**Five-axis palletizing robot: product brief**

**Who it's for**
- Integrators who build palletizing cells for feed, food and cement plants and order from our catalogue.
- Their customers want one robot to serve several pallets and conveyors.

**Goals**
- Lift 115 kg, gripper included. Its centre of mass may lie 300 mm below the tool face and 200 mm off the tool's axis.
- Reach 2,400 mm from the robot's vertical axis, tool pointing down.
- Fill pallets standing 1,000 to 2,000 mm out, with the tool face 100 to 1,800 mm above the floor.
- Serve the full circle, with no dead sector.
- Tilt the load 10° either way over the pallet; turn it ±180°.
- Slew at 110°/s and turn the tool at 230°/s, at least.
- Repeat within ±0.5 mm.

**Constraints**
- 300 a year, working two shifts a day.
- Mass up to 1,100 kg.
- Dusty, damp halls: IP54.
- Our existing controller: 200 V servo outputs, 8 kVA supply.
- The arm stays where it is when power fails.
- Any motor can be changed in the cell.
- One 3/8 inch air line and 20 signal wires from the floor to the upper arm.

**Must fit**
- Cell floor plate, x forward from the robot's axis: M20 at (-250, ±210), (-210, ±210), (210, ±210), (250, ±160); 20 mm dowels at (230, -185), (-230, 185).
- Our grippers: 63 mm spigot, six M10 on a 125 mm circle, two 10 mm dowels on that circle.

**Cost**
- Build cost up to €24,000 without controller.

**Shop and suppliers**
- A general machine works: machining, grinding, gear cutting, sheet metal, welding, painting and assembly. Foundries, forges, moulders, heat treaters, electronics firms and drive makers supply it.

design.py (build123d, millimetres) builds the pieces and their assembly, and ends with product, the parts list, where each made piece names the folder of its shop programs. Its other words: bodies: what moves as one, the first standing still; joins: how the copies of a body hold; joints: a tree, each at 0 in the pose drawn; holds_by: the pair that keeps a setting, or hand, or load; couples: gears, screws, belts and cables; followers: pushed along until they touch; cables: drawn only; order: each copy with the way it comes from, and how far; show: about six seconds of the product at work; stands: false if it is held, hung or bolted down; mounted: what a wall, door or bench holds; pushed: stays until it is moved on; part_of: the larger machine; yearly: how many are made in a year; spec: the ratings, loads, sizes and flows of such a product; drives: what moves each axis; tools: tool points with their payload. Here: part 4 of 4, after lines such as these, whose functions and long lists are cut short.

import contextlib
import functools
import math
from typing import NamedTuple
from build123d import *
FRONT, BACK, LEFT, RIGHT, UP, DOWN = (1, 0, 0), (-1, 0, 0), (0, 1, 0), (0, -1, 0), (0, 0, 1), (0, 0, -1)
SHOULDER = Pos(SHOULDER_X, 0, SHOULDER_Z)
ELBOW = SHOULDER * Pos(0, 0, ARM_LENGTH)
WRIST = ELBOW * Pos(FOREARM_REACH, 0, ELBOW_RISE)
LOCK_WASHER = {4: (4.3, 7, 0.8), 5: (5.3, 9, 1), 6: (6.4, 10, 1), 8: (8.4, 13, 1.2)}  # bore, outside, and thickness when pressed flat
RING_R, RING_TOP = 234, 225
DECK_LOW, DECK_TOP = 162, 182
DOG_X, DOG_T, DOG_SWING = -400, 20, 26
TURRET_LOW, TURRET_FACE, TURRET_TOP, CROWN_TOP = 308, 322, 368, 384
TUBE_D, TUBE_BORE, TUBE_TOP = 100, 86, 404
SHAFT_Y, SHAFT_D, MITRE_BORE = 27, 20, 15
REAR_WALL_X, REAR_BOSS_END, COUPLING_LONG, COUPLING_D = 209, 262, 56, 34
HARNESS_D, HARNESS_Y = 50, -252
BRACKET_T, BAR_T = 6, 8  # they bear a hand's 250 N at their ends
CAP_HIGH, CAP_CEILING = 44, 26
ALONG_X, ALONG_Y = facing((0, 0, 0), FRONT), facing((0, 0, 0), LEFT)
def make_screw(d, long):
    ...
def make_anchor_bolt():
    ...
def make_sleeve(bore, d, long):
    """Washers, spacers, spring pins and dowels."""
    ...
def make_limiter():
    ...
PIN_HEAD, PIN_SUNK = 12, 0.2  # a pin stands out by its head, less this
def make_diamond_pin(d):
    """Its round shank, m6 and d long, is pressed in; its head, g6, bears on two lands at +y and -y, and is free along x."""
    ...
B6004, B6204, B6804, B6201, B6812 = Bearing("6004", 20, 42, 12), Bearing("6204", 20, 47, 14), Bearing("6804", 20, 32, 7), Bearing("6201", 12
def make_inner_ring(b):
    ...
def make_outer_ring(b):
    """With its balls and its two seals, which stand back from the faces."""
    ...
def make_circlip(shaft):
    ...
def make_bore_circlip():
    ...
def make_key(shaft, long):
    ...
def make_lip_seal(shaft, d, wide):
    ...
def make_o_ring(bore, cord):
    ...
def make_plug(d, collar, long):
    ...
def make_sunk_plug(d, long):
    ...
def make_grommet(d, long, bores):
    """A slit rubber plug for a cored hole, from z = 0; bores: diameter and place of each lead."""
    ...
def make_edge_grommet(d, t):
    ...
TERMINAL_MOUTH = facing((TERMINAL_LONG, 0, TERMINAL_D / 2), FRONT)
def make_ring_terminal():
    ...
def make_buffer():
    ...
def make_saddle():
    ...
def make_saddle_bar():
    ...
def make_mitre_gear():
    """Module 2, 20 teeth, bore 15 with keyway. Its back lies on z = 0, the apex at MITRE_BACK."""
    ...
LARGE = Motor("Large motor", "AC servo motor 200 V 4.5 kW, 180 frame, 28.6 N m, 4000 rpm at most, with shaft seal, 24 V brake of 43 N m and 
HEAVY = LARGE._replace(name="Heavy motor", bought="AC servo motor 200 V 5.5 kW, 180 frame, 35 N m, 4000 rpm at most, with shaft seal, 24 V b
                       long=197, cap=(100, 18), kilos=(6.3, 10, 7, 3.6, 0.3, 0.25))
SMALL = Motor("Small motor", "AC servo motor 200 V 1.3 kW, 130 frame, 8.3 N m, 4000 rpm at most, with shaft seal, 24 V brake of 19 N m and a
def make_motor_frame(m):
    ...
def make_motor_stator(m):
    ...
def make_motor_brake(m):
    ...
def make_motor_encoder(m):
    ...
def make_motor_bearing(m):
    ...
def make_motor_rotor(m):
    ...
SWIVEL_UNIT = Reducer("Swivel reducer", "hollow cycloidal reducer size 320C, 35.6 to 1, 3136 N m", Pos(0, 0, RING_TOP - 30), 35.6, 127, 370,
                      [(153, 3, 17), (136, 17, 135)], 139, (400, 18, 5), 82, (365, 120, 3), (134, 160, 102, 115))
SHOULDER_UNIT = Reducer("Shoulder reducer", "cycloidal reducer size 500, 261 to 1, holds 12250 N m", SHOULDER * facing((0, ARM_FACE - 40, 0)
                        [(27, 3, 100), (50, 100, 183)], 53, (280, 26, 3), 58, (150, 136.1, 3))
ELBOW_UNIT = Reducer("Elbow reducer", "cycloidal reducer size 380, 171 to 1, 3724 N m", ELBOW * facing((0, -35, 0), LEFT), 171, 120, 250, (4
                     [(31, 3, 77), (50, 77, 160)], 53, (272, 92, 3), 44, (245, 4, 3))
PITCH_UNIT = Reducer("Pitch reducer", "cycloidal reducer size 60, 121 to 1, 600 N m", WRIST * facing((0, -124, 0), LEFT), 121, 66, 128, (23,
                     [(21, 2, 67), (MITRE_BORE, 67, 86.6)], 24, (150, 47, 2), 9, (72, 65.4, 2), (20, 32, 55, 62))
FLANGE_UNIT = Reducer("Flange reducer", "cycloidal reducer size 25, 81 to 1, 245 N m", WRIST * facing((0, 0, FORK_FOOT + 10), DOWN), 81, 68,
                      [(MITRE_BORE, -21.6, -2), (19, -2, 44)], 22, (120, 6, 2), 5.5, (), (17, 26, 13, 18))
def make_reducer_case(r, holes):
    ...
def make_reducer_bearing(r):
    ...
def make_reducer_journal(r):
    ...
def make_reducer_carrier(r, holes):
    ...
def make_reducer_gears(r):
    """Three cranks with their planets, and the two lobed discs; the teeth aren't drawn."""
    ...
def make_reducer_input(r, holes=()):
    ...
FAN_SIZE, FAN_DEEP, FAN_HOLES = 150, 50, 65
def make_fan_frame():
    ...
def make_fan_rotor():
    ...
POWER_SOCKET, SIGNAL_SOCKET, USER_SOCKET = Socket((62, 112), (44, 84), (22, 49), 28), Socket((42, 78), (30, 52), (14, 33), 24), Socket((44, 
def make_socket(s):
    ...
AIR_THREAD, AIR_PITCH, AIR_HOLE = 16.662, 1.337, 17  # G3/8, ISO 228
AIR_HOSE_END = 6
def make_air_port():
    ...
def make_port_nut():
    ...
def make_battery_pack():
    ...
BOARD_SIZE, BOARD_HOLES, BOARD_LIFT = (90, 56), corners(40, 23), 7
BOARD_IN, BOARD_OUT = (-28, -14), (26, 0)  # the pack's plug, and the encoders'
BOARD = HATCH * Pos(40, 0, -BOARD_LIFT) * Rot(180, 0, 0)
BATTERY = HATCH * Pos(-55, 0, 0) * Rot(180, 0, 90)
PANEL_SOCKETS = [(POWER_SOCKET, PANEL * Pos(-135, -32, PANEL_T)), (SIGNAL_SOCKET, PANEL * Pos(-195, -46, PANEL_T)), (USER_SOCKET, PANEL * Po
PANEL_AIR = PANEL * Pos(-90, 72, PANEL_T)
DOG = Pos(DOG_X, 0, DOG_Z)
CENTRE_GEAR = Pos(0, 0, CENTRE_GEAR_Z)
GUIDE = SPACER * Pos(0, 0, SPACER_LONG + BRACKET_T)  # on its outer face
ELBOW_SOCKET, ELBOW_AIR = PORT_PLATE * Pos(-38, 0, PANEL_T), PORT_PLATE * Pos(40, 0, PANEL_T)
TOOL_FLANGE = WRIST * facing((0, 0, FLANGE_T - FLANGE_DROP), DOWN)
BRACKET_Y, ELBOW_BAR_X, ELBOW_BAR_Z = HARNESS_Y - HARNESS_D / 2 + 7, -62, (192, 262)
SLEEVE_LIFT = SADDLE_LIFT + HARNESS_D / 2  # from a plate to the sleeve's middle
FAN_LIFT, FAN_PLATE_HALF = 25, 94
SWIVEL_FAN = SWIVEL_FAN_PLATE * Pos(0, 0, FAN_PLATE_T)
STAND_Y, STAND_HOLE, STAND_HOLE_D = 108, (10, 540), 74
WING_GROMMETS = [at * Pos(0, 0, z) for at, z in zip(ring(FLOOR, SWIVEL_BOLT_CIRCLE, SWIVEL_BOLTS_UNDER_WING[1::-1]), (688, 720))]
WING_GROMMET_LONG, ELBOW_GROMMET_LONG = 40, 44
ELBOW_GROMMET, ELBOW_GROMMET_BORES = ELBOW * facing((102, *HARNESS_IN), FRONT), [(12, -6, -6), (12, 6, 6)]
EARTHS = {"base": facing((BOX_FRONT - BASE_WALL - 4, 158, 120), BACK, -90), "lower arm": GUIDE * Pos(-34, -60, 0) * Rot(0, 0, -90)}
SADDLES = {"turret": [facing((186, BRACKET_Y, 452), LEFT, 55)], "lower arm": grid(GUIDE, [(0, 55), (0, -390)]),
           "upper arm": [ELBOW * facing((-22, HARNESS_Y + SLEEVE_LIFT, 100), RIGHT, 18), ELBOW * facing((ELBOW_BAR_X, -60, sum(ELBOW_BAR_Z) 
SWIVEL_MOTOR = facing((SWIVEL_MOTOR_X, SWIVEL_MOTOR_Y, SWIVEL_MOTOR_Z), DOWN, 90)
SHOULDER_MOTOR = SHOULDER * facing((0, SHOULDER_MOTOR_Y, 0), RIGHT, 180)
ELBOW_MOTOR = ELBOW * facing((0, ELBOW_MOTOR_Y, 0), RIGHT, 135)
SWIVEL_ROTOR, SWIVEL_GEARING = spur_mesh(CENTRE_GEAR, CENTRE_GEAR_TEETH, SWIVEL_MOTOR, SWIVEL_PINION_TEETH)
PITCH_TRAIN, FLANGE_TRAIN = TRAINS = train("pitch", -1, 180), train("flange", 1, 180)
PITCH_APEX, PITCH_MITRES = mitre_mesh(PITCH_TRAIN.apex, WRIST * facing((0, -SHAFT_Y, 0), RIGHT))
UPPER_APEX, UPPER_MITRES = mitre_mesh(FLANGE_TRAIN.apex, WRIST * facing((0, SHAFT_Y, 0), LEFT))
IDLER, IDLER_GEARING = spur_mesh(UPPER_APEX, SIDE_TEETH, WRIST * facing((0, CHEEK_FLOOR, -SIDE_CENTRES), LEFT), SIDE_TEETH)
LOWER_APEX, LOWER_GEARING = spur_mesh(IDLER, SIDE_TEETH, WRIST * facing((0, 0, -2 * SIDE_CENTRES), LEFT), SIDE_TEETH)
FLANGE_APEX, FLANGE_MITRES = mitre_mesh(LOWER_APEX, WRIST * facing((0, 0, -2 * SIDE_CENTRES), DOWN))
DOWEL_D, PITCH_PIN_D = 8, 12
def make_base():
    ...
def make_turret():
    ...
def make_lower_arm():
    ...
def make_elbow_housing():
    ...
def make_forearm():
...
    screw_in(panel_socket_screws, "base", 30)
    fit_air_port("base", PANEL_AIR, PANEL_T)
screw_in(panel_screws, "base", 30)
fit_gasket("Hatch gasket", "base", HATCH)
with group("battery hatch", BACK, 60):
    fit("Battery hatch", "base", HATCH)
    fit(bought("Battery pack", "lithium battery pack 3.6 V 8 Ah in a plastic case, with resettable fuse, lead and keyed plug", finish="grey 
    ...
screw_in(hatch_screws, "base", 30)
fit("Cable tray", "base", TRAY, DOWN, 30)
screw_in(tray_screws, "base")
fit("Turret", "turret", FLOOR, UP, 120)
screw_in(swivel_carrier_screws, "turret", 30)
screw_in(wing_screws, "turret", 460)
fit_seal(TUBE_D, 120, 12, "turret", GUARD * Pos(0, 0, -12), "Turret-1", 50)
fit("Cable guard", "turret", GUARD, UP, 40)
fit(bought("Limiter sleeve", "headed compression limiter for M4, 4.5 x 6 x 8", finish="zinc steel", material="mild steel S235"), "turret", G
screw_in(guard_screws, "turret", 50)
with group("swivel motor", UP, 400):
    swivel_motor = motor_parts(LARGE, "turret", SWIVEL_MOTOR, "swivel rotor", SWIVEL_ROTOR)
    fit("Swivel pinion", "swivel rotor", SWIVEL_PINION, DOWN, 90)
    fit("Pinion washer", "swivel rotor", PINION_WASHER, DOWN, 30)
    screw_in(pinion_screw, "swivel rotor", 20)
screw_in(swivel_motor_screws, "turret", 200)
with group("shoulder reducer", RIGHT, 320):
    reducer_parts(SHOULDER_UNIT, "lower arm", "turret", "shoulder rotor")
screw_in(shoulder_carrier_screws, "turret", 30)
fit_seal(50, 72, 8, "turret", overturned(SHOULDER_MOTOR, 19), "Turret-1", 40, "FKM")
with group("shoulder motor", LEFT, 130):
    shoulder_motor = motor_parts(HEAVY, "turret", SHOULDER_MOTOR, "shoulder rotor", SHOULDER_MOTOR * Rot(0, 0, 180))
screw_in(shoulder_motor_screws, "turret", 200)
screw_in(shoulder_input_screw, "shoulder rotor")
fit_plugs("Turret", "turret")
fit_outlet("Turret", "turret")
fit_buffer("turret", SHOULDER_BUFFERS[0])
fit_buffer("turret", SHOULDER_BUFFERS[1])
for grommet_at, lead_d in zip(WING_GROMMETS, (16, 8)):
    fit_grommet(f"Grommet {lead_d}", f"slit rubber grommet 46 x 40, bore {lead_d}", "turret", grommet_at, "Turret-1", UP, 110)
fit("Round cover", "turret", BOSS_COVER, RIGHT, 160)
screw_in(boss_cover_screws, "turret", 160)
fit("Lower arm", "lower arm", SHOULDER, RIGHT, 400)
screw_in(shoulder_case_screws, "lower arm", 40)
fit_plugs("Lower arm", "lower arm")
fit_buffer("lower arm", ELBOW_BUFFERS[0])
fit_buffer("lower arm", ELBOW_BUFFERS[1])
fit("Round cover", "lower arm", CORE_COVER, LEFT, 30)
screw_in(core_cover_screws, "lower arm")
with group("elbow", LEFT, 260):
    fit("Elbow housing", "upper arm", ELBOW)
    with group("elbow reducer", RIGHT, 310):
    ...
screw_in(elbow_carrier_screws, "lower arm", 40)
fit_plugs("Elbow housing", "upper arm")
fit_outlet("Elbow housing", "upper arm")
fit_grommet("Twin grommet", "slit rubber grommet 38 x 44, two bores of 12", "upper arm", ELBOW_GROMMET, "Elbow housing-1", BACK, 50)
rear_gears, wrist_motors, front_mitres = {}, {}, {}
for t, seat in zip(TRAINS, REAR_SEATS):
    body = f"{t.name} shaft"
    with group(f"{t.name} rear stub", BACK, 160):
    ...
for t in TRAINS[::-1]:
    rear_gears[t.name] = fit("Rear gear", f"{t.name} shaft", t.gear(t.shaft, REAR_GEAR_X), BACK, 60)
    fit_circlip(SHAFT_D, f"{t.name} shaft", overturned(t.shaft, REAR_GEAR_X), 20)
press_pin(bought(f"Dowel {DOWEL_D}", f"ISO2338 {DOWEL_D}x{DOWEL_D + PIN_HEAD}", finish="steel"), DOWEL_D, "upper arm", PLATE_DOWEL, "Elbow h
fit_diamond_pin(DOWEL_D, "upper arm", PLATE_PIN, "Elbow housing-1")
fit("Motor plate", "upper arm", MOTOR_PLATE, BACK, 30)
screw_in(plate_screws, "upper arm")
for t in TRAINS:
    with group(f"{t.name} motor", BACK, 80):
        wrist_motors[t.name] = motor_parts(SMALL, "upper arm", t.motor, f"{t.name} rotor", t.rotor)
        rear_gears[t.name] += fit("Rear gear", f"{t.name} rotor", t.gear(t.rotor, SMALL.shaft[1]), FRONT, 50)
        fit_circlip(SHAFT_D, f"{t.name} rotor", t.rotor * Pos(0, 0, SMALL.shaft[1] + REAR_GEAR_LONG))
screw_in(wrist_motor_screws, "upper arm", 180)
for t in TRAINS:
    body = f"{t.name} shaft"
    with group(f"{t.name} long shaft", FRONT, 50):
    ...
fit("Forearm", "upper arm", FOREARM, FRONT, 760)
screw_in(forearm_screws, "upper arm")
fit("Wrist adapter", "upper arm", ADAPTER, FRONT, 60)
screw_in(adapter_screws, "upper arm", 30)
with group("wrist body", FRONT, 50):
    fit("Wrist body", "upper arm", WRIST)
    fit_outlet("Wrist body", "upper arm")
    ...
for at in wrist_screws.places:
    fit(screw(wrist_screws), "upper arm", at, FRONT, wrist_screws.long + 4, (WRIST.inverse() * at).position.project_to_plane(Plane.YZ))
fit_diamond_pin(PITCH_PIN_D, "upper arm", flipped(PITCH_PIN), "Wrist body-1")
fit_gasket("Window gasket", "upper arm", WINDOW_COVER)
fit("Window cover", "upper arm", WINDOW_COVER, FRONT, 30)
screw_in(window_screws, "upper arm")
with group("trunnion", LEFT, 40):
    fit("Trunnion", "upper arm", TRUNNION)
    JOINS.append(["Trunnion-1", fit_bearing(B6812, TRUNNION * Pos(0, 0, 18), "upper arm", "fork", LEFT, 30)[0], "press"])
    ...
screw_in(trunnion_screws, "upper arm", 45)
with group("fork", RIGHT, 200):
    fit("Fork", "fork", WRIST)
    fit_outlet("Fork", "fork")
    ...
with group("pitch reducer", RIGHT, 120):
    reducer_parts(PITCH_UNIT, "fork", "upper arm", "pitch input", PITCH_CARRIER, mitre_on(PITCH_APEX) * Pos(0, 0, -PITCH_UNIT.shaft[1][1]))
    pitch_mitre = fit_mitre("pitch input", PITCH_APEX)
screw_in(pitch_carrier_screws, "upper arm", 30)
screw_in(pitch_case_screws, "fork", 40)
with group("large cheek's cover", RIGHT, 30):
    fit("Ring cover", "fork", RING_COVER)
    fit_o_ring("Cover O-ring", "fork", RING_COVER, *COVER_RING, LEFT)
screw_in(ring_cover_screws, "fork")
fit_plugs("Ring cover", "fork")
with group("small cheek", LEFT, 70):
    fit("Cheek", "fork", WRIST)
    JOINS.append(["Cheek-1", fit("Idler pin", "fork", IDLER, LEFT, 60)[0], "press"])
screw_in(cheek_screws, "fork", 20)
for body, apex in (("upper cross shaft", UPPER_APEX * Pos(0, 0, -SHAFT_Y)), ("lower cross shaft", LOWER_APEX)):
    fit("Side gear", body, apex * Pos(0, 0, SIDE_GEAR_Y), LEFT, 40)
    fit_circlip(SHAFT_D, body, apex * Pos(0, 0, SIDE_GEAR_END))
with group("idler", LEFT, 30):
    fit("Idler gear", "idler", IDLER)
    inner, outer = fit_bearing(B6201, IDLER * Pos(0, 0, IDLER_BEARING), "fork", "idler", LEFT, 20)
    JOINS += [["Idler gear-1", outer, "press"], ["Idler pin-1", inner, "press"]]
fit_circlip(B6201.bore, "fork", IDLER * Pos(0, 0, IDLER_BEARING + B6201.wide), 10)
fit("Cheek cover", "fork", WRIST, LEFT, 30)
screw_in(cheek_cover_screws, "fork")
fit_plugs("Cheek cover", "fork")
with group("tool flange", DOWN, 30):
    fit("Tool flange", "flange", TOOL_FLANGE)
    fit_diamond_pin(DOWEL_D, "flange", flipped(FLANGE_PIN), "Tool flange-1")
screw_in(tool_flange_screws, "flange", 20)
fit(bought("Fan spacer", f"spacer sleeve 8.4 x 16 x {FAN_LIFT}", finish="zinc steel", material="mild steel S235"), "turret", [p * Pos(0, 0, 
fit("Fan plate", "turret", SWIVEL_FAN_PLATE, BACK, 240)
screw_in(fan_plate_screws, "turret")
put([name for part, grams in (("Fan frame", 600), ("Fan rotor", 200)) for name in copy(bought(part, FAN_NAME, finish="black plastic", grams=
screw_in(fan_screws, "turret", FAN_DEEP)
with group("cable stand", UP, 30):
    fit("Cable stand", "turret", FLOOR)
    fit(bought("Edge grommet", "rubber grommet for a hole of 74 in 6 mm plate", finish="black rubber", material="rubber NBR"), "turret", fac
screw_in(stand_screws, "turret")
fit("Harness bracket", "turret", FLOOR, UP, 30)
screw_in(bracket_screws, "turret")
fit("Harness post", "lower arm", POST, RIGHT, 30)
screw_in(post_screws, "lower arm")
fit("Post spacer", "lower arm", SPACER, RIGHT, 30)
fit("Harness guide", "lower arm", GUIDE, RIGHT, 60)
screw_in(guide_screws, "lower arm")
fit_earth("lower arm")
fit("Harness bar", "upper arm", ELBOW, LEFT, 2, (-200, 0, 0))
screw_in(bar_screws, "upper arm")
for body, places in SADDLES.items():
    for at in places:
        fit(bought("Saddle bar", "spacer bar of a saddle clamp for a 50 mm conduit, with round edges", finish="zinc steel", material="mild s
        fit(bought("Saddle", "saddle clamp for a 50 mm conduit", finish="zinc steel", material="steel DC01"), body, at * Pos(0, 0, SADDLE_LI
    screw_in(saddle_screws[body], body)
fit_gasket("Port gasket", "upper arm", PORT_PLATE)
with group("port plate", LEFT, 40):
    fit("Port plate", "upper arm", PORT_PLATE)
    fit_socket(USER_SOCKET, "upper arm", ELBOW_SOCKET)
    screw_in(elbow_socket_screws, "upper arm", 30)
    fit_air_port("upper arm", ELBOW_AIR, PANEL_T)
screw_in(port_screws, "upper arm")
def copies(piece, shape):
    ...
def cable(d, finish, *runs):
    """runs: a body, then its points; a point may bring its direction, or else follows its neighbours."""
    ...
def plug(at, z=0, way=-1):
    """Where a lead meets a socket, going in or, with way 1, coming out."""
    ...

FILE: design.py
def saddled(at, way):
    return (at * Pos(0, 0, SLEEVE_LIFT)).position, Plane(at).y_dir * way


def on_elbow(x, y, z):
    return tuple((ELBOW * Pos(x, y, z)).position)


def motor_leads(m, at, body, power, encoder):
    return [cable(d, "black rubber", (body, *way, plug(at * socket))) for d, way, socket in zip((11 if m is SMALL else 16, 8), (power, encoder), m.sockets())]


def riser(d, finish, start, way, x, y):
    """From the base's panel through the centre tube, in which it twists, into the sleeve."""
    return cable(d, finish, ("base", start, *way, ((x, y, DECK_LOW), UP)), ("turret", ((x, y, TUBE_TOP - 10), UP), ((x, y, SLEEVE_START), UP)))


def through(grommet, long, u=0, v=0):
    return [plug(grommet * Pos(u, v, 0), z, 1) for z in (0, long)]


SLEEVE_START = CROWN_TOP + CAP_CEILING + 4
SHOULDER_BOW, ELBOW_BOW = (360, HARNESS_Y, 670), (355, HARNESS_Y, 1700)  # the sleeve bows forward between its saddles, and stays slack in every pose
EARTH_WIRE = "#9acd32 plastic"
BAR_END = on_elbow(ELBOW_BAR_X - SLEEVE_LIFT, 30, 241)
CABLES = [
    riser(24, "black rubber", plug(PANEL_SOCKETS[0][1], -16), [(-320, 105, 85), (-130, 40, 66)], 8, 9),
    riser(16, "black rubber", plug(PANEL_SOCKETS[1][1], -16), [(-375, 165, 58), (-300, 75, 54), (-120, 4, 52)], 8, -13),
    riser(12, "black rubber", plug(PANEL_SOCKETS[2][1], -16), [(-320, 110, 138), (-110, 40, 110)], -13, 9),
    riser(12, "blue plastic", plug(PANEL_AIR, -AIR_HOSE_END), [(-410, 90, 196), (-330, 55, 140), (-110, -8, 104)], -11, -9),
    *[cable(1.6, finish, ("base", plug(BATTERY * Pos(30, 3 * way, 11) * Rot(0, 90, 0), way=1), (-425, -62 + 3 * way, 180), plug(BOARD * Pos(*BOARD_IN, 7) * Pos(1.25 * way, 0, 0)))) for way, finish in ((1, "red plastic"), (-1, "black plastic"))],
    cable(6, "black rubber", ("base", plug(BOARD * Pos(*BOARD_OUT, 7), way=1), (-385, -100, 100), (-352, 20, 52), (-362, 140, 48), (-392, 190, 74), plug(PANEL_SOCKETS[1][1] * Pos(0, 16, 0), -16, 1))),
    cable(4.6, EARTH_WIRE, ("base", plug(PANEL_SOCKETS[0][1] * Pos(-12, 32, 0), -16), (-385, 160, 150), (-340, 160, 180), plug(EARTHS["base"] * TERMINAL_MOUTH))),
    cable(4.6, EARTH_WIRE, ("lower arm", tuple((GUIDE * Pos(-14, -160, 19)).position), plug(EARTHS["lower arm"] * TERMINAL_MOUTH))),
    cable(HARNESS_D, "#8e8e96 fabric",
          ("turret", ((0, 0, SLEEVE_START), UP), ((0, 0, CROWN_TOP + CAP_HIGH + 6), UP), (-34, 46, 532), (-130, 84, 560), (-252, 94, 522), (-338, 44, 478), (-352, -60, 466), (-290, -172, 458), (-150, -234, 436), (40, -238, 410), saddled(SADDLES["turret"][0], -1)),
          ("lower arm", SHOULDER_BOW, saddled(SADDLES["lower arm"][1], 1), saddled(SADDLES["lower arm"][0], 1), ELBOW_BOW),
          ("upper arm", saddled(SADDLES["upper arm"][0], 1), on_elbow(-84, -234, 190), on_elbow(-96, -150, 232), saddled(SADDLES["upper arm"][1], -1), (BAR_END, LEFT))),
    *motor_leads(LARGE, SWIVEL_MOTOR, "turret", [(-282, -178, 470), (-240, -222, 530), (-185, -215, 568)], [(-300, -160, 474), (-270, -205, 570), (-195, -212, 626)]),
    *motor_leads(HEAVY, SHOULDER_MOTOR, "turret", [(-4, 14, 480), ((0, STAND_Y, 540), (0, 1, 0.5)), *through(WING_GROMMETS[0], WING_GROMMET_LONG), (22, 246, 780), (80, 314, 696)],
                 [(8, 14, 480), ((24, STAND_Y, 532), (0.3, 1, 0.5)), ((67, 151, 660), UP), *through(WING_GROMMETS[1], WING_GROMMET_LONG), (74, 230, 804), (100, 360, 720)]),
    cable(6, "black rubber", ("turret", (-264, 90, 528), (-286, 70, 560), plug(SWIVEL_FAN * Pos(FAN_SIZE / 2 - 1, 0, 24) * Rot(0, 90, 0)))),
    *motor_leads(LARGE, ELBOW_MOTOR, "upper arm", [(BAR_END, LEFT), on_elbow(-112, 140, 222), on_elbow(-134, 216, 160)], [(BAR_END, LEFT), on_elbow(-104, 160, 244), on_elbow(-130, 276, 165)]),
    *motor_leads(SMALL, PITCH_TRAIN.motor, "upper arm", [on_elbow(-86, -200, 214), on_elbow(-82, -204, 288), on_elbow(-20, -206, 310), on_elbow(56, -214, 266)], [on_elbow(-88, -186, 222), on_elbow(-78, -188, 292), on_elbow(-30, -192, 304), on_elbow(16, -200, 266)]),
    *motor_leads(SMALL, FLANGE_TRAIN.motor, "upper arm", [on_elbow(-90, -170, 228), on_elbow(-74, -162, 306), on_elbow(10, -126, 352), on_elbow(70, -76, 358)], [on_elbow(-90, -146, 240), on_elbow(-74, -134, 306), on_elbow(0, -92, 346)]),
    cable(12, "black rubber", ("upper arm", (BAR_END, LEFT), on_elbow(-84, 130, 256), on_elbow(-10, 176, 226), *through(ELBOW_GROMMET, ELBOW_GROMMET_LONG, *ELBOW_GROMMET_BORES[0][1:]), on_elbow(198, 176, 120), plug(ELBOW_SOCKET, -16, 1))),
    cable(12, "blue plastic", ("upper arm", (BAR_END, LEFT), on_elbow(-86, 140, 270), on_elbow(0, 192, 236), *through(ELBOW_GROMMET, ELBOW_GROMMET_LONG, *ELBOW_GROMMET_BORES[1][1:]), on_elbow(200, 172, 152), on_elbow(213, 180, 188), plug(ELBOW_AIR, -20, 1), plug(ELBOW_AIR, -AIR_HOSE_END, 1))),
]


if __name__ == "__main__":
    assembly = Compound(children=[
        *copies("Base", make_base()),  # Base
        *copies("Cable tube", make_cable_tube()),  # Cable tube
        *copies("Centre gear", make_centre_gear()),  # Centre gear
        *copies("Swing dog", make_swing_dog()),  # Swing dog
        *copies("Dog bush", make_dog_bush()),  # Dog bush
        *copies("Panel gasket", make_panel_gasket()),  # Panel gasket
        *copies("Connector panel", make_connector_panel()),  # Connector panel
        *copies("Hatch gasket", make_hatch_gasket()),  # Hatch gasket
        *copies("Battery hatch", make_battery_hatch()),  # Battery hatch
        *copies("Battery board", make_battery_board()),  # Battery board
        *copies("Cable tray", make_cable_tray()),  # Cable tray
        *copies("Turret", make_turret()),  # Turret
        *copies("Cable guard", make_cable_guard()),  # Cable guard
        *copies("Swivel pinion", make_swivel_pinion()),  # Swivel pinion
        *copies("Pinion washer", make_pinion_washer()),  # Pinion washer
        *copies("Round cover", make_round_cover()),  # Round cover
        *copies("Lower arm", make_lower_arm()),  # Lower arm
        *copies("Elbow housing", make_elbow_housing()),  # Elbow housing
        *copies("Small cover", make_small_cover()),  # Small cover
        *copies("Rear stub", make_rear_stub()),  # Rear stub
        *copies("Rear gear", make_rear_gear()),  # Rear gear
        *copies("Motor plate", make_motor_plate()),  # Motor plate
        *copies("Long shaft", make_long_shaft()),  # Long shaft
        *copies("Coupling", make_coupling()),  # Coupling
        *copies("Forearm", make_forearm()),  # Forearm
        *copies("Wrist adapter", make_wrist_adapter()),  # Wrist adapter
        *copies("Wrist body", make_wrist_body()),  # Wrist body
        *copies("Front stub", make_front_stub()),  # Front stub
        *copies("Window gasket", make_window_gasket()),  # Window gasket
        *copies("Window cover", make_window_cover()),  # Window cover
        *copies("Trunnion", make_trunnion()),  # Trunnion
        *copies("Upper cross shaft", make_upper_cross_shaft()),  # Upper cross shaft
        *copies("Fork", make_fork()),  # Fork
        *copies("Lower cross shaft", make_lower_cross_shaft()),  # Lower cross shaft
        *copies("Ring cover", make_ring_cover()),  # Ring cover
        *copies("Cheek", make_cheek()),  # Cheek
        *copies("Idler pin", make_idler_pin()),  # Idler pin
        *copies("Side gear", make_side_gear()),  # Side gear
        *copies("Idler gear", make_idler_gear()),  # Idler gear
        *copies("Cheek cover", make_cheek_cover()),  # Cheek cover
        *copies("Tool flange", make_tool_flange()),  # Tool flange
        *copies("Fan plate", make_fan_plate()),  # Fan plate
        *copies("Cable stand", make_cable_stand()),  # Cable stand
        *copies("Harness bracket", make_harness_bracket()),  # Harness bracket
        *copies("Harness post", make_harness_post()),  # Harness post
        *copies("Post spacer", make_post_spacer()),  # Post spacer
        *copies("Harness guide", make_harness_guide()),  # Harness guide
        *copies("Harness bar", make_harness_bar()),  # Harness bar
        *copies("Port gasket", make_port_gasket()),  # Port gasket
        *copies("Port plate", make_port_plate()),  # Port plate
        *copies("Anchor bolt", make_anchor_bolt()),  # Anchor bolt
        *copies("Tube O-ring", make_o_ring(*TUBE_RING[::2])),  # Tube O-ring
        *copies("Outlet screw 10", make_sunk_plug(10, 8)),  # Outlet screw 10
        *copies("Ring terminal", make_ring_terminal()),  # Ring terminal
        *copies("Swivel reducer journal", make_reducer_journal(SWIVEL_UNIT)),  # Swivel reducer journal
        *copies("Swivel reducer case", make_reducer_case(SWIVEL_UNIT, CASE_HOLES[SWIVEL_UNIT.name])),  # Swivel reducer case
        *copies("Swivel reducer bearing", make_reducer_bearing(SWIVEL_UNIT)),  # Swivel reducer bearing
        *copies("Swivel reducer carrier", make_reducer_carrier(SWIVEL_UNIT, CARRIER_HOLES[SWIVEL_UNIT.name])),  # Swivel reducer carrier
        *copies("Swivel reducer gears", make_reducer_gears(SWIVEL_UNIT)),  # Swivel reducer gears
        *copies("Swivel reducer input", make_reducer_input(SWIVEL_UNIT, INPUT_HOLES[SWIVEL_UNIT.name])),  # Swivel reducer input
        *copies("Swivel reducer O-ring", make_o_ring(*SWIVEL_UNIT.o_ring())),  # Swivel reducer O-ring
        *copies("Swivel reducer carrier ring", make_o_ring(*SWIVEL_UNIT.carrier_seal[::2])),  # Swivel reducer carrier ring
        *copies("Power socket", make_socket(POWER_SOCKET)),  # Power socket
        *copies("Encoder socket", make_socket(SIGNAL_SOCKET)),  # Encoder socket
        *copies("User socket", make_socket(USER_SOCKET)),  # User socket
        *copies("Air port", make_air_port()),  # Air port
        *copies("Port screw", make_sunk_plug(AIR_THREAD, 10)),  # Port screw
        *copies("Port nut", make_port_nut()),  # Port nut
        *copies("Battery pack", make_battery_pack()),  # Battery pack
        *copies("Board spacer", make_sleeve(3.2, 6, BOARD_LIFT)),  # Board spacer
        *copies("Shaft seal 100", make_lip_seal(TUBE_D, 120, 12)),  # Shaft seal 100

        *copies("Limiter sleeve", make_limiter()),  # Limiter sleeve
        *copies("Large motor frame", make_motor_frame(LARGE)),  # Large motor frame
        *copies("Large motor stator", make_motor_stator(LARGE)),  # Large motor stator
        *copies("Large motor brake", make_motor_brake(LARGE)),  # Large motor brake
        *copies("Large motor encoder", make_motor_encoder(LARGE)),  # Large motor encoder
        *copies("Large motor bearing", make_motor_bearing(LARGE)),  # Large motor bearing
        *copies("Large motor rotor", make_motor_rotor(LARGE)),  # Large motor rotor
        *copies("Shoulder reducer case", make_reducer_case(SHOULDER_UNIT, CASE_HOLES[SHOULDER_UNIT.name])),  # Shoulder reducer case
        *copies("Shoulder reducer bearing", make_reducer_bearing(SHOULDER_UNIT)),  # Shoulder reducer bearing
        *copies("Shoulder reducer carrier", make_reducer_carrier(SHOULDER_UNIT, CARRIER_HOLES[SHOULDER_UNIT.name])),  # Shoulder reducer carrier
        *copies("Shoulder reducer gears", make_reducer_gears(SHOULDER_UNIT)),  # Shoulder reducer gears
        *copies("Shoulder reducer input", make_reducer_input(SHOULDER_UNIT)),  # Shoulder reducer input
        *copies("Shoulder reducer O-ring", make_o_ring(*SHOULDER_UNIT.o_ring())),  # Shoulder reducer O-ring
        *copies("Shoulder reducer carrier ring", make_o_ring(*SHOULDER_UNIT.carrier_seal[::2])),  # Shoulder reducer carrier ring
        *copies("Shaft seal 50", make_lip_seal(50, 72, 8)),  # Shaft seal 50
        *copies("Heavy motor frame", make_motor_frame(HEAVY)),  # Heavy motor frame
        *copies("Heavy motor stator", make_motor_stator(HEAVY)),  # Heavy motor stator
        *copies("Heavy motor brake", make_motor_brake(HEAVY)),  # Heavy motor brake
        *copies("Heavy motor encoder", make_motor_encoder(HEAVY)),  # Heavy motor encoder
        *copies("Heavy motor bearing", make_motor_bearing(HEAVY)),  # Heavy motor bearing
        *copies("Heavy motor rotor", make_motor_rotor(HEAVY)),  # Heavy motor rotor
        *copies("Grease plug", make_plug(10, 14, 8)),  # Grease plug
        *copies("Outlet screw 16", make_sunk_plug(16, 8)),  # Outlet screw 16
        *copies("Buffer", make_buffer()),  # Buffer
        *copies("Grommet 16", make_grommet(46, WING_GROMMET_LONG, [(16, 0, 0)])),  # Grommet 16
        *copies("Grommet 8", make_grommet(46, WING_GROMMET_LONG, [(8, 0, 0)])),  # Grommet 8
        *copies("Elbow reducer case", make_reducer_case(ELBOW_UNIT, CASE_HOLES[ELBOW_UNIT.name])),  # Elbow reducer case
        *copies("Elbow reducer bearing", make_reducer_bearing(ELBOW_UNIT)),  # Elbow reducer bearing
        *copies("Elbow reducer carrier", make_reducer_carrier(ELBOW_UNIT, CARRIER_HOLES[ELBOW_UNIT.name])),  # Elbow reducer carrier
        *copies("Elbow reducer gears", make_reducer_gears(ELBOW_UNIT)),  # Elbow reducer gears
        *copies("Elbow reducer input", make_reducer_input(ELBOW_UNIT)),  # Elbow reducer input
        *copies("Elbow reducer O-ring", make_o_ring(*ELBOW_UNIT.o_ring())),  # Elbow reducer O-ring
        *copies("Elbow reducer carrier ring", make_o_ring(*ELBOW_UNIT.carrier_seal[::2])),  # Elbow reducer carrier ring
        *copies("Twin grommet", make_grommet(38, ELBOW_GROMMET_LONG, ELBOW_GROMMET_BORES)),  # Twin grommet
        *copies("Inner ring 6004", make_inner_ring(B6004)),  # Inner ring 6004
        *copies("Outer ring 6004", make_outer_ring(B6004)),  # Outer ring 6004
        *copies("Inner ring 6804", make_inner_ring(B6804)),  # Inner ring 6804
        *copies("Outer ring 6804", make_outer_ring(B6804)),  # Outer ring 6804
        *copies("Key 6x20", make_key(SHAFT_D, 20)),  # Key 6x20
        *copies("Circlip 42", make_bore_circlip()),  # Circlip 42
        *copies("Circlip 20", make_circlip(20)),  # Circlip 20
        *copies("Dowel 8", make_sleeve(0, DOWEL_D, DOWEL_D + PIN_HEAD)),  # Dowel 8
        *copies("Diamond pin 8", make_diamond_pin(DOWEL_D)),  # Diamond pin 8
        *copies("Small motor frame", make_motor_frame(SMALL)),  # Small motor frame
        *copies("Small motor stator", make_motor_stator(SMALL)),  # Small motor stator
        *copies("Small motor brake", make_motor_brake(SMALL)),  # Small motor brake
        *copies("Small motor encoder", make_motor_encoder(SMALL)),  # Small motor encoder
        *copies("Small motor bearing", make_motor_bearing(SMALL)),  # Small motor bearing
        *copies("Small motor rotor", make_motor_rotor(SMALL)),  # Small motor rotor
        *copies("Spring pin", make_sleeve(3.6, PIN_D, COUPLING_D - 2)),  # Spring pin
        *copies("Key 5x12", make_key(MITRE_BORE, 12)),  # Key 5x12
        *copies("Mitre gear", make_mitre_gear()),  # Mitre gear
        *copies("Circlip 15", make_circlip(15)),  # Circlip 15
        *copies("Diamond pin 12", make_diamond_pin(PITCH_PIN_D)),  # Diamond pin 12
        *copies("Key 6x14", make_key(SHAFT_D, 14)),  # Key 6x14
        *copies("Inner ring 6204", make_inner_ring(B6204)),  # Inner ring 6204
        *copies("Outer ring 6204", make_outer_ring(B6204)),  # Outer ring 6204
        *copies("Flange reducer journal", make_reducer_journal(FLANGE_UNIT)),  # Flange reducer journal
        *copies("Flange reducer case", make_reducer_case(FLANGE_UNIT, CASE_HOLES[FLANGE_UNIT.name])),  # Flange reducer case
        *copies("Flange reducer bearing", make_reducer_bearing(FLANGE_UNIT)),  # Flange reducer bearing
        *copies("Flange reducer carrier", make_reducer_carrier(FLANGE_UNIT, CARRIER_HOLES[FLANGE_UNIT.name])),  # Flange reducer carrier
        *copies("Flange reducer gears", make_reducer_gears(FLANGE_UNIT)),  # Flange reducer gears
        *copies("Flange reducer input", make_reducer_input(FLANGE_UNIT)),  # Flange reducer input
        *copies("Flange reducer O-ring", make_o_ring(*FLANGE_UNIT.o_ring())),  # Flange reducer O-ring
        *copies("Pitch reducer journal", make_reducer_journal(PITCH_UNIT)),  # Pitch reducer journal
        *copies("Pitch reducer case", make_reducer_case(PITCH_UNIT, CASE_HOLES[PITCH_UNIT.name])),  # Pitch reducer case
        *copies("Pitch reducer bearing", make_reducer_bearing(PITCH_UNIT)),  # Pitch reducer bearing
        *copies("Pitch reducer carrier", make_reducer_carrier(PITCH_UNIT, CARRIER_HOLES[PITCH_UNIT.name])),  # Pitch reducer carrier
        *copies("Pitch reducer gears", make_reducer_gears(PITCH_UNIT)),  # Pitch reducer gears
        *copies("Pitch reducer input", make_reducer_input(PITCH_UNIT)),  # Pitch reducer input
        *copies("Pitch reducer O-ring", make_o_ring(*PITCH_UNIT.o_ring())),  # Pitch reducer O-ring
        *copies("Pitch reducer carrier ring", make_o_ring(*PITCH_UNIT.carrier_seal[::2])),  # Pitch reducer carrier ring
        *copies("Cover O-ring", make_o_ring(*COVER_RING[::2])),  # Cover O-ring
        *copies("Inner ring 6812", make_inner_ring(B6812)),  # Inner ring 6812
        *copies("Outer ring 6812", make_outer_ring(B6812)),  # Outer ring 6812
        *copies("Inner ring 6201", make_inner_ring(B6201)),  # Inner ring 6201
        *copies("Outer ring 6201", make_outer_ring(B6201)),  # Outer ring 6201
        *copies("Circlip 12", make_circlip(12)),  # Circlip 12
        *copies("Fan spacer", make_sleeve(8.4, 16, FAN_LIFT)),  # Fan spacer
        *copies("Fan frame", make_fan_frame()),  # Fan frame
        *copies("Fan rotor", make_fan_rotor()),  # Fan rotor
        *copies("Edge grommet", make_edge_grommet(STAND_HOLE_D, BRACKET_T)),  # Edge grommet
        *copies("Saddle bar", make_saddle_bar()),  # Saddle bar
        *copies("Saddle", make_saddle()),  # Saddle
        *copies("Lock washer 4", make_sleeve(*LOCK_WASHER[4])),  # Lock washer 4
        *copies("Lock washer 5", make_sleeve(*LOCK_WASHER[5])),  # Lock washer 5
        *copies("Lock washer 6", make_sleeve(*LOCK_WASHER[6])),  # Lock washer 6
        *copies("Lock washer 8", make_sleeve(*LOCK_WASHER[8])),  # Lock washer 8
        *copies("Screw M3x12", make_screw(3, 12)),  # Screw M3x12
        *copies("Screw M4x8", make_screw(4, 8)),  # Screw M4x8
        *copies("Screw M4x10", make_screw(4, 10)),  # Screw M4x10
        *copies("Screw M4x16", make_screw(4, 16)),  # Screw M4x16
        *copies("Screw M5x12", make_screw(5, 12)),  # Screw M5x12
        *copies("Screw M5x16", make_screw(5, 16)),  # Screw M5x16
        *copies("Screw M6x10", make_screw(6, 10)),  # Screw M6x10
        *copies("Screw M6x12", make_screw(6, 12)),  # Screw M6x12
        *copies("Screw M6x16", make_screw(6, 16)),  # Screw M6x16
        *copies("Screw M6x20", make_screw(6, 20)),  # Screw M6x20
        *copies("Screw M8x16", make_screw(8, 16)),  # Screw M8x16
        *copies("Screw M8x20", make_screw(8, 20)),  # Screw M8x20
        *copies("Screw M8x25", make_screw(8, 25)),  # Screw M8x25
        *copies("Screw M8x30", make_screw(8, 30)),  # Screw M8x30
        *copies("Screw M8x40", make_screw(8, 40)),  # Screw M8x40
        *copies("Screw M8x45", make_screw(8, 45)),  # Screw M8x45
        *copies("Screw M8x65", make_screw(8, 65)),  # Screw M8x65
        *copies("Screw M10x25", make_screw(10, 25)),  # Screw M10x25
        *copies("Screw M10x35", make_screw(10, 35)),  # Screw M10x35
        *copies("Screw M10x70", make_screw(10, 70)),  # Screw M10x70
        *copies("Screw M10x75", make_screw(10, 75)),  # Screw M10x75
        *copies("Screw M10x100", make_screw(10, 100)),  # Screw M10x100
        *copies("Screw M10x120", make_screw(10, 120)),  # Screw M10x120
        *copies("Screw M12x35", make_screw(12, 35)),  # Screw M12x35
        *copies("Screw M12x40", make_screw(12, 40)),  # Screw M12x40
        *copies("Screw M12x45", make_screw(12, 45)),  # Screw M12x45
        *copies("Screw M12x50", make_screw(12, 50)),  # Screw M12x50
        *copies("Screw M12x130", make_screw(12, 130)),  # Screw M12x130
        *copies("Screw M16x55", make_screw(16, 55)),  # Screw M16x55
        *copies("Screw M16x65", make_screw(16, 65)),  # Screw M16x65
        *copies("Screw M16x70", make_screw(16, 70)),  # Screw M16x70
    ])


# ======================================================================== Product

def made(material, finish, *names):
    return {name: {"folder": name.lower().replace(" ", "_"), "material": material, "finish": finish} for name in names}


def hinge(name, on, moves, at, span=None):
    return {"name": name, "type": "hinge", "on": on, "moves": moves, "at": point(at), "axis": heading(at), **({"range": span} if span else {})}


def spins(body, on, at):
    return hinge(body, on, body, at)


def geared(follows, drive, ratio, pair, **more):
    return {"follows": follows, "drive": drive, "ratio": ratio, "between": pair, **more}


def reduced(follows, drive, r, ratio, output="gears"):
    return geared(follows, drive, ratio, [f"{r.name} input-1", f"{r.name} {output}-1"], unit=True)


def drive(joint, motor, rated, peak, speed, **more):
    return {"joint": joint, "by": [motor[1], motor[-1]], "rated": rated, "peak": peak, "speed": speed, "brake": True, **more}


product = {
    "name": "Five-axis palletizing robot, 115 kg on the bare flange",
    "yearly": 300,
    "pieces": {
        **made("cast iron", BLUE, "Base"),
        **made("ductile iron", BLUE, "Turret", "Lower arm", "Elbow housing", "Fork"),
        **made("aluminium A356", BLUE, "Forearm", "Wrist body", "Cheek", "Cheek cover"),
        **made("aluminium 6061-T6", BLUE, "Ring cover", "Harness post"),
        **made("aluminium 6061-T6", BLACK, "Post spacer"),
        **made("steel C45", BLUE, "Wrist adapter"),
        **made("steel C45", "#d9b44a zinc steel", "Tool flange"),
        **made("steel C45", "steel", "Cable tube", "Trunnion", "Rear stub", "Front stub", "Upper cross shaft", "Lower cross shaft", "Idler pin", "Coupling", "Dog bush"),
        **made("structural steel S355", "steel", "Long shaft"),
        **made("rubber NBR", "black rubber", "Panel gasket", "Hatch gasket", "Port gasket", "Window gasket"),
        **made("case-hardening steel 16MnCr5", "steel", "Rear gear", "Side gear", "Idler gear", "Swivel pinion", "Centre gear"),
        **made("acetal (POM)", "black plastic", "Cable guard"),
        **made("mild steel S235", BLUE, "Connector panel", "Battery hatch", "Cable tray", "Round cover", "Small cover", "Window cover", "Port plate", "Motor plate", "Swing dog"),
        **made("mild steel S235", BLACK, "Fan plate", "Harness bracket", "Cable stand", "Harness guide", "Harness bar"),
        **made("mild steel S235", "steel", "Pinion washer"),
        **made("FR4", "green plastic", "Battery board"),
        **BOUGHT,
    },
    "bodies": BODIES,
    # Screws are of class 12.9, torqued, and set with locking compound, which also seals those whose holes go through
    # Machined flat joints of the grease rooms that have no ring or gasket are closed with liquid gasket
    # Shaft seals are drawn at the size of their bores and shafts, keys at that of their P9 seats, and the dowel without its m6
    # The reducers' spigots are ground to h7; their seats are measured and finished to H7 with the cutter's offset
    # A main motor comes out with its input gear or pinion screwed on; the order of assembly has those gears come with their reducers
    "joins": JOINS,
    "joints": [
        # Beyond the ranges, the dog stops the swivel at 183 degrees, and buffers meet the lower arm at -61 and 77 and the elbow housing at -87.5 and 102.
        hinge("swivel", "base", "turret", Pos(0, 0, RING_TOP), [-180, 180]),
        hinge("shoulder", "turret", "lower arm", SHOULDER * ALONG_Y, [-60, 76]),
        hinge("elbow", "lower arm", "upper arm", ELBOW * flipped(ALONG_Y), [-86, 101]),
        hinge("pitch", "upper arm", "fork", WRIST * flipped(ALONG_Y), [-40, 162]),  # on the forearm: plumb in all of the envelope, and 15 either way, but for the tilt back with the forearm over 25 up
        hinge("flange", "fork", "flange", TOOL_FLANGE, [-210, 210]),
        {**hinge("swing dog", "base", "swing dog", DOG, [-DOG_SWING, DOG_SWING]), "holds_by": "load"},  # the turret's lug pushes it to either stop, where it stays by friction
        spins("swivel input", "turret", CENTRE_GEAR), spins("swivel rotor", "turret", SWIVEL_ROTOR),
        spins("shoulder rotor", "turret", SHOULDER_MOTOR), spins("elbow rotor", "upper arm", ELBOW_MOTOR),
        spins("pitch input", "upper arm", PITCH_APEX), spins("flange input", "fork", FLANGE_APEX),
        spins("lower cross shaft", "fork", LOWER_APEX), spins("idler", "fork", IDLER),
        spins("upper cross shaft", "fork", UPPER_APEX),  # it runs in the trunnion, on the pitch axis; its angle is counted from the fork
        *[spins(f"{t.name} shaft", "upper arm", t.apex) for t in TRAINS], *[spins(f"{t.name} rotor", "upper arm", t.rotor) for t in TRAINS],
    ],
    "couples": [
        reduced("swivel input", "swivel", SWIVEL_UNIT, SWIVEL_UNIT.ratio),
        geared("swivel rotor", "swivel input", SWIVEL_GEARING, ["Swivel pinion-1", "Centre gear-1"]),
        reduced("shoulder rotor", "shoulder", SHOULDER_UNIT, SHOULDER_UNIT.ratio, "case"),
        reduced("elbow rotor", "elbow", ELBOW_UNIT, ELBOW_UNIT.ratio),
        reduced("pitch input", "pitch", PITCH_UNIT, -PITCH_UNIT.ratio, "case"),
        geared("pitch shaft", "pitch input", 1 / PITCH_MITRES, [front_mitres["pitch"], pitch_mitre]),
        reduced("flange input", "flange", FLANGE_UNIT, FLANGE_UNIT.ratio),
        geared("lower cross shaft", "flange input", 1 / FLANGE_MITRES, [lower_mitre, flange_mitre]),
        geared("idler", "lower cross shaft", 1 / LOWER_GEARING, ["Idler gear-1", "Side gear-2"]),
        geared("upper cross shaft", "idler", 1 / IDLER_GEARING, ["Side gear-1", "Idler gear-1"]),
        # This pair is a differential: the flange's shaft and motor also turn one degree for each degree of pitch, which a couple with one drive can't say
        geared("flange shaft", "upper cross shaft", 1 / UPPER_MITRES, [front_mitres["flange"], upper_mitre]),
        *[geared(f"{t.name} rotor", f"{t.name} shaft", -t.gearing, rear_gears[t.name][::-1]) for t in TRAINS],
    ],
    "followers": [{"joint": "swing dog", "between": ["Swing dog-1", "Turret-1"], "pushed": True}],
    "drives": [  # no more than the motor's continuous torque x the ratio x 0.85; the amplifiers limit the peaks to what the reducers permit
        drive("swivel", swivel_motor, 3100, 7800, 125),
        drive("shoulder", shoulder_motor, 7700, 12250, 88),  # 35 N m x 261 x 0.85; the reducer holds this, and its life is rated at a mean of 4900 over the cycle
        drive("elbow", elbow_motor, 3700, 9000, 125),
        drive("pitch", wrist_motors["pitch"], 600, 1500, 175),
        drive("flange", wrist_motors["flange"], 245, 610, 265, **{"with": "pitch"}),
    ],
    "tools": [{"on": "Tool flange-1", "at": point(TOOL_FLANGE * TOOL_FACE), "payload_kg": 115}],
    # Electrics. The controller's cabinet (3 x 200 V, 8 kVA) is left out; it holds the breaker and each rail's fuse, and its two-channel stop circuit cuts the amplifiers and drops the brakes.
    #   Rail                                 Source                       Load                                              Cable
    #   3 x 200 V, 42 A (67 A for 3 s)       servo amplifier 2            shoulder motor, 5.5 kW                            power socket, 24 mm trunk, 16 mm lead (4 x 6 mm2 with earth)
    #   3 x 200 V, 33 A (72 A for 3 s)       servo amplifiers 1 and 3     swivel and elbow motors, 4.5 kW each              power socket, 24 mm trunk, 16 mm leads (4 x 6 mm2 with earth)
    #   3 x 200 V, 11 A (21 A for 3 s)       servo amplifiers 4 and 5     pitch and flange motors, 1.3 kW each              power socket, 24 mm trunk, 11 mm leads (4 x 1.5 mm2 with earth)
    #   24 V, 4 A                            brake relays 1 to 5          five spring-applied brakes, 0.8 A each            a pair in each motor's lead
    #   200 V, 0.2 A                         fan relay                    the swivel motor's fan, 30 W                      power socket, 24 mm trunk, 6 mm lead
    #   5 V, 1 A, and serial data            axis board, inputs 1 to 5    five absolute encoders                            encoder socket, 16 mm trunk, 8 mm shielded leads
    #   3.6 V, 0.2 mA                        pack, board's fuse, diode    the encoders' turn counters, with the power off   6 mm lead to the encoder socket, and on in its trunk
    #   24 V, 3 A a core, and air at 6 bar   the user's                   the gripper                                       12 mm cable and 12 mm hose, from the base to the elbow
    #   earth, 6 mm2                         the power socket's housing   panel, base, lower arm, and each motor's frame    own screws in the base and on the guide; the motors' bare seats earth turret and elbow
    # From the top of the centre tube to the elbow, all that goes on lies in the grey sleeve, and is not drawn there
    # The bundle twists from the panel to the turret's saddle, over 1.7 m.
    "cables": CABLES,
    "order": ORDER,
    "show": [
        {"move": {"shoulder": 42, "elbow": 8, "pitch": 34}, "seconds": 1.3},
        {"move": {"shoulder": 5, "elbow": 15, "pitch": -10}, "seconds": 1.1},
        {"move": {"swivel": 100, "flange": 90}, "seconds": 1.2},
        {"move": {"shoulder": 60, "elbow": 22, "pitch": 38, "flange": 210}, "seconds": 1.2},
        {"move": {"swivel": 0, "shoulder": 0, "elbow": 0, "pitch": 0, "flange": 0}, "seconds": 1.6},
    ],
    "stands": False,
    "mounted": ["Base-1"],
    "part_of": "palletizing cell, on its floor plate",
    "spec": {"grams": 950000, "volts": 200, "watts": 8000, "ip": 54},
}
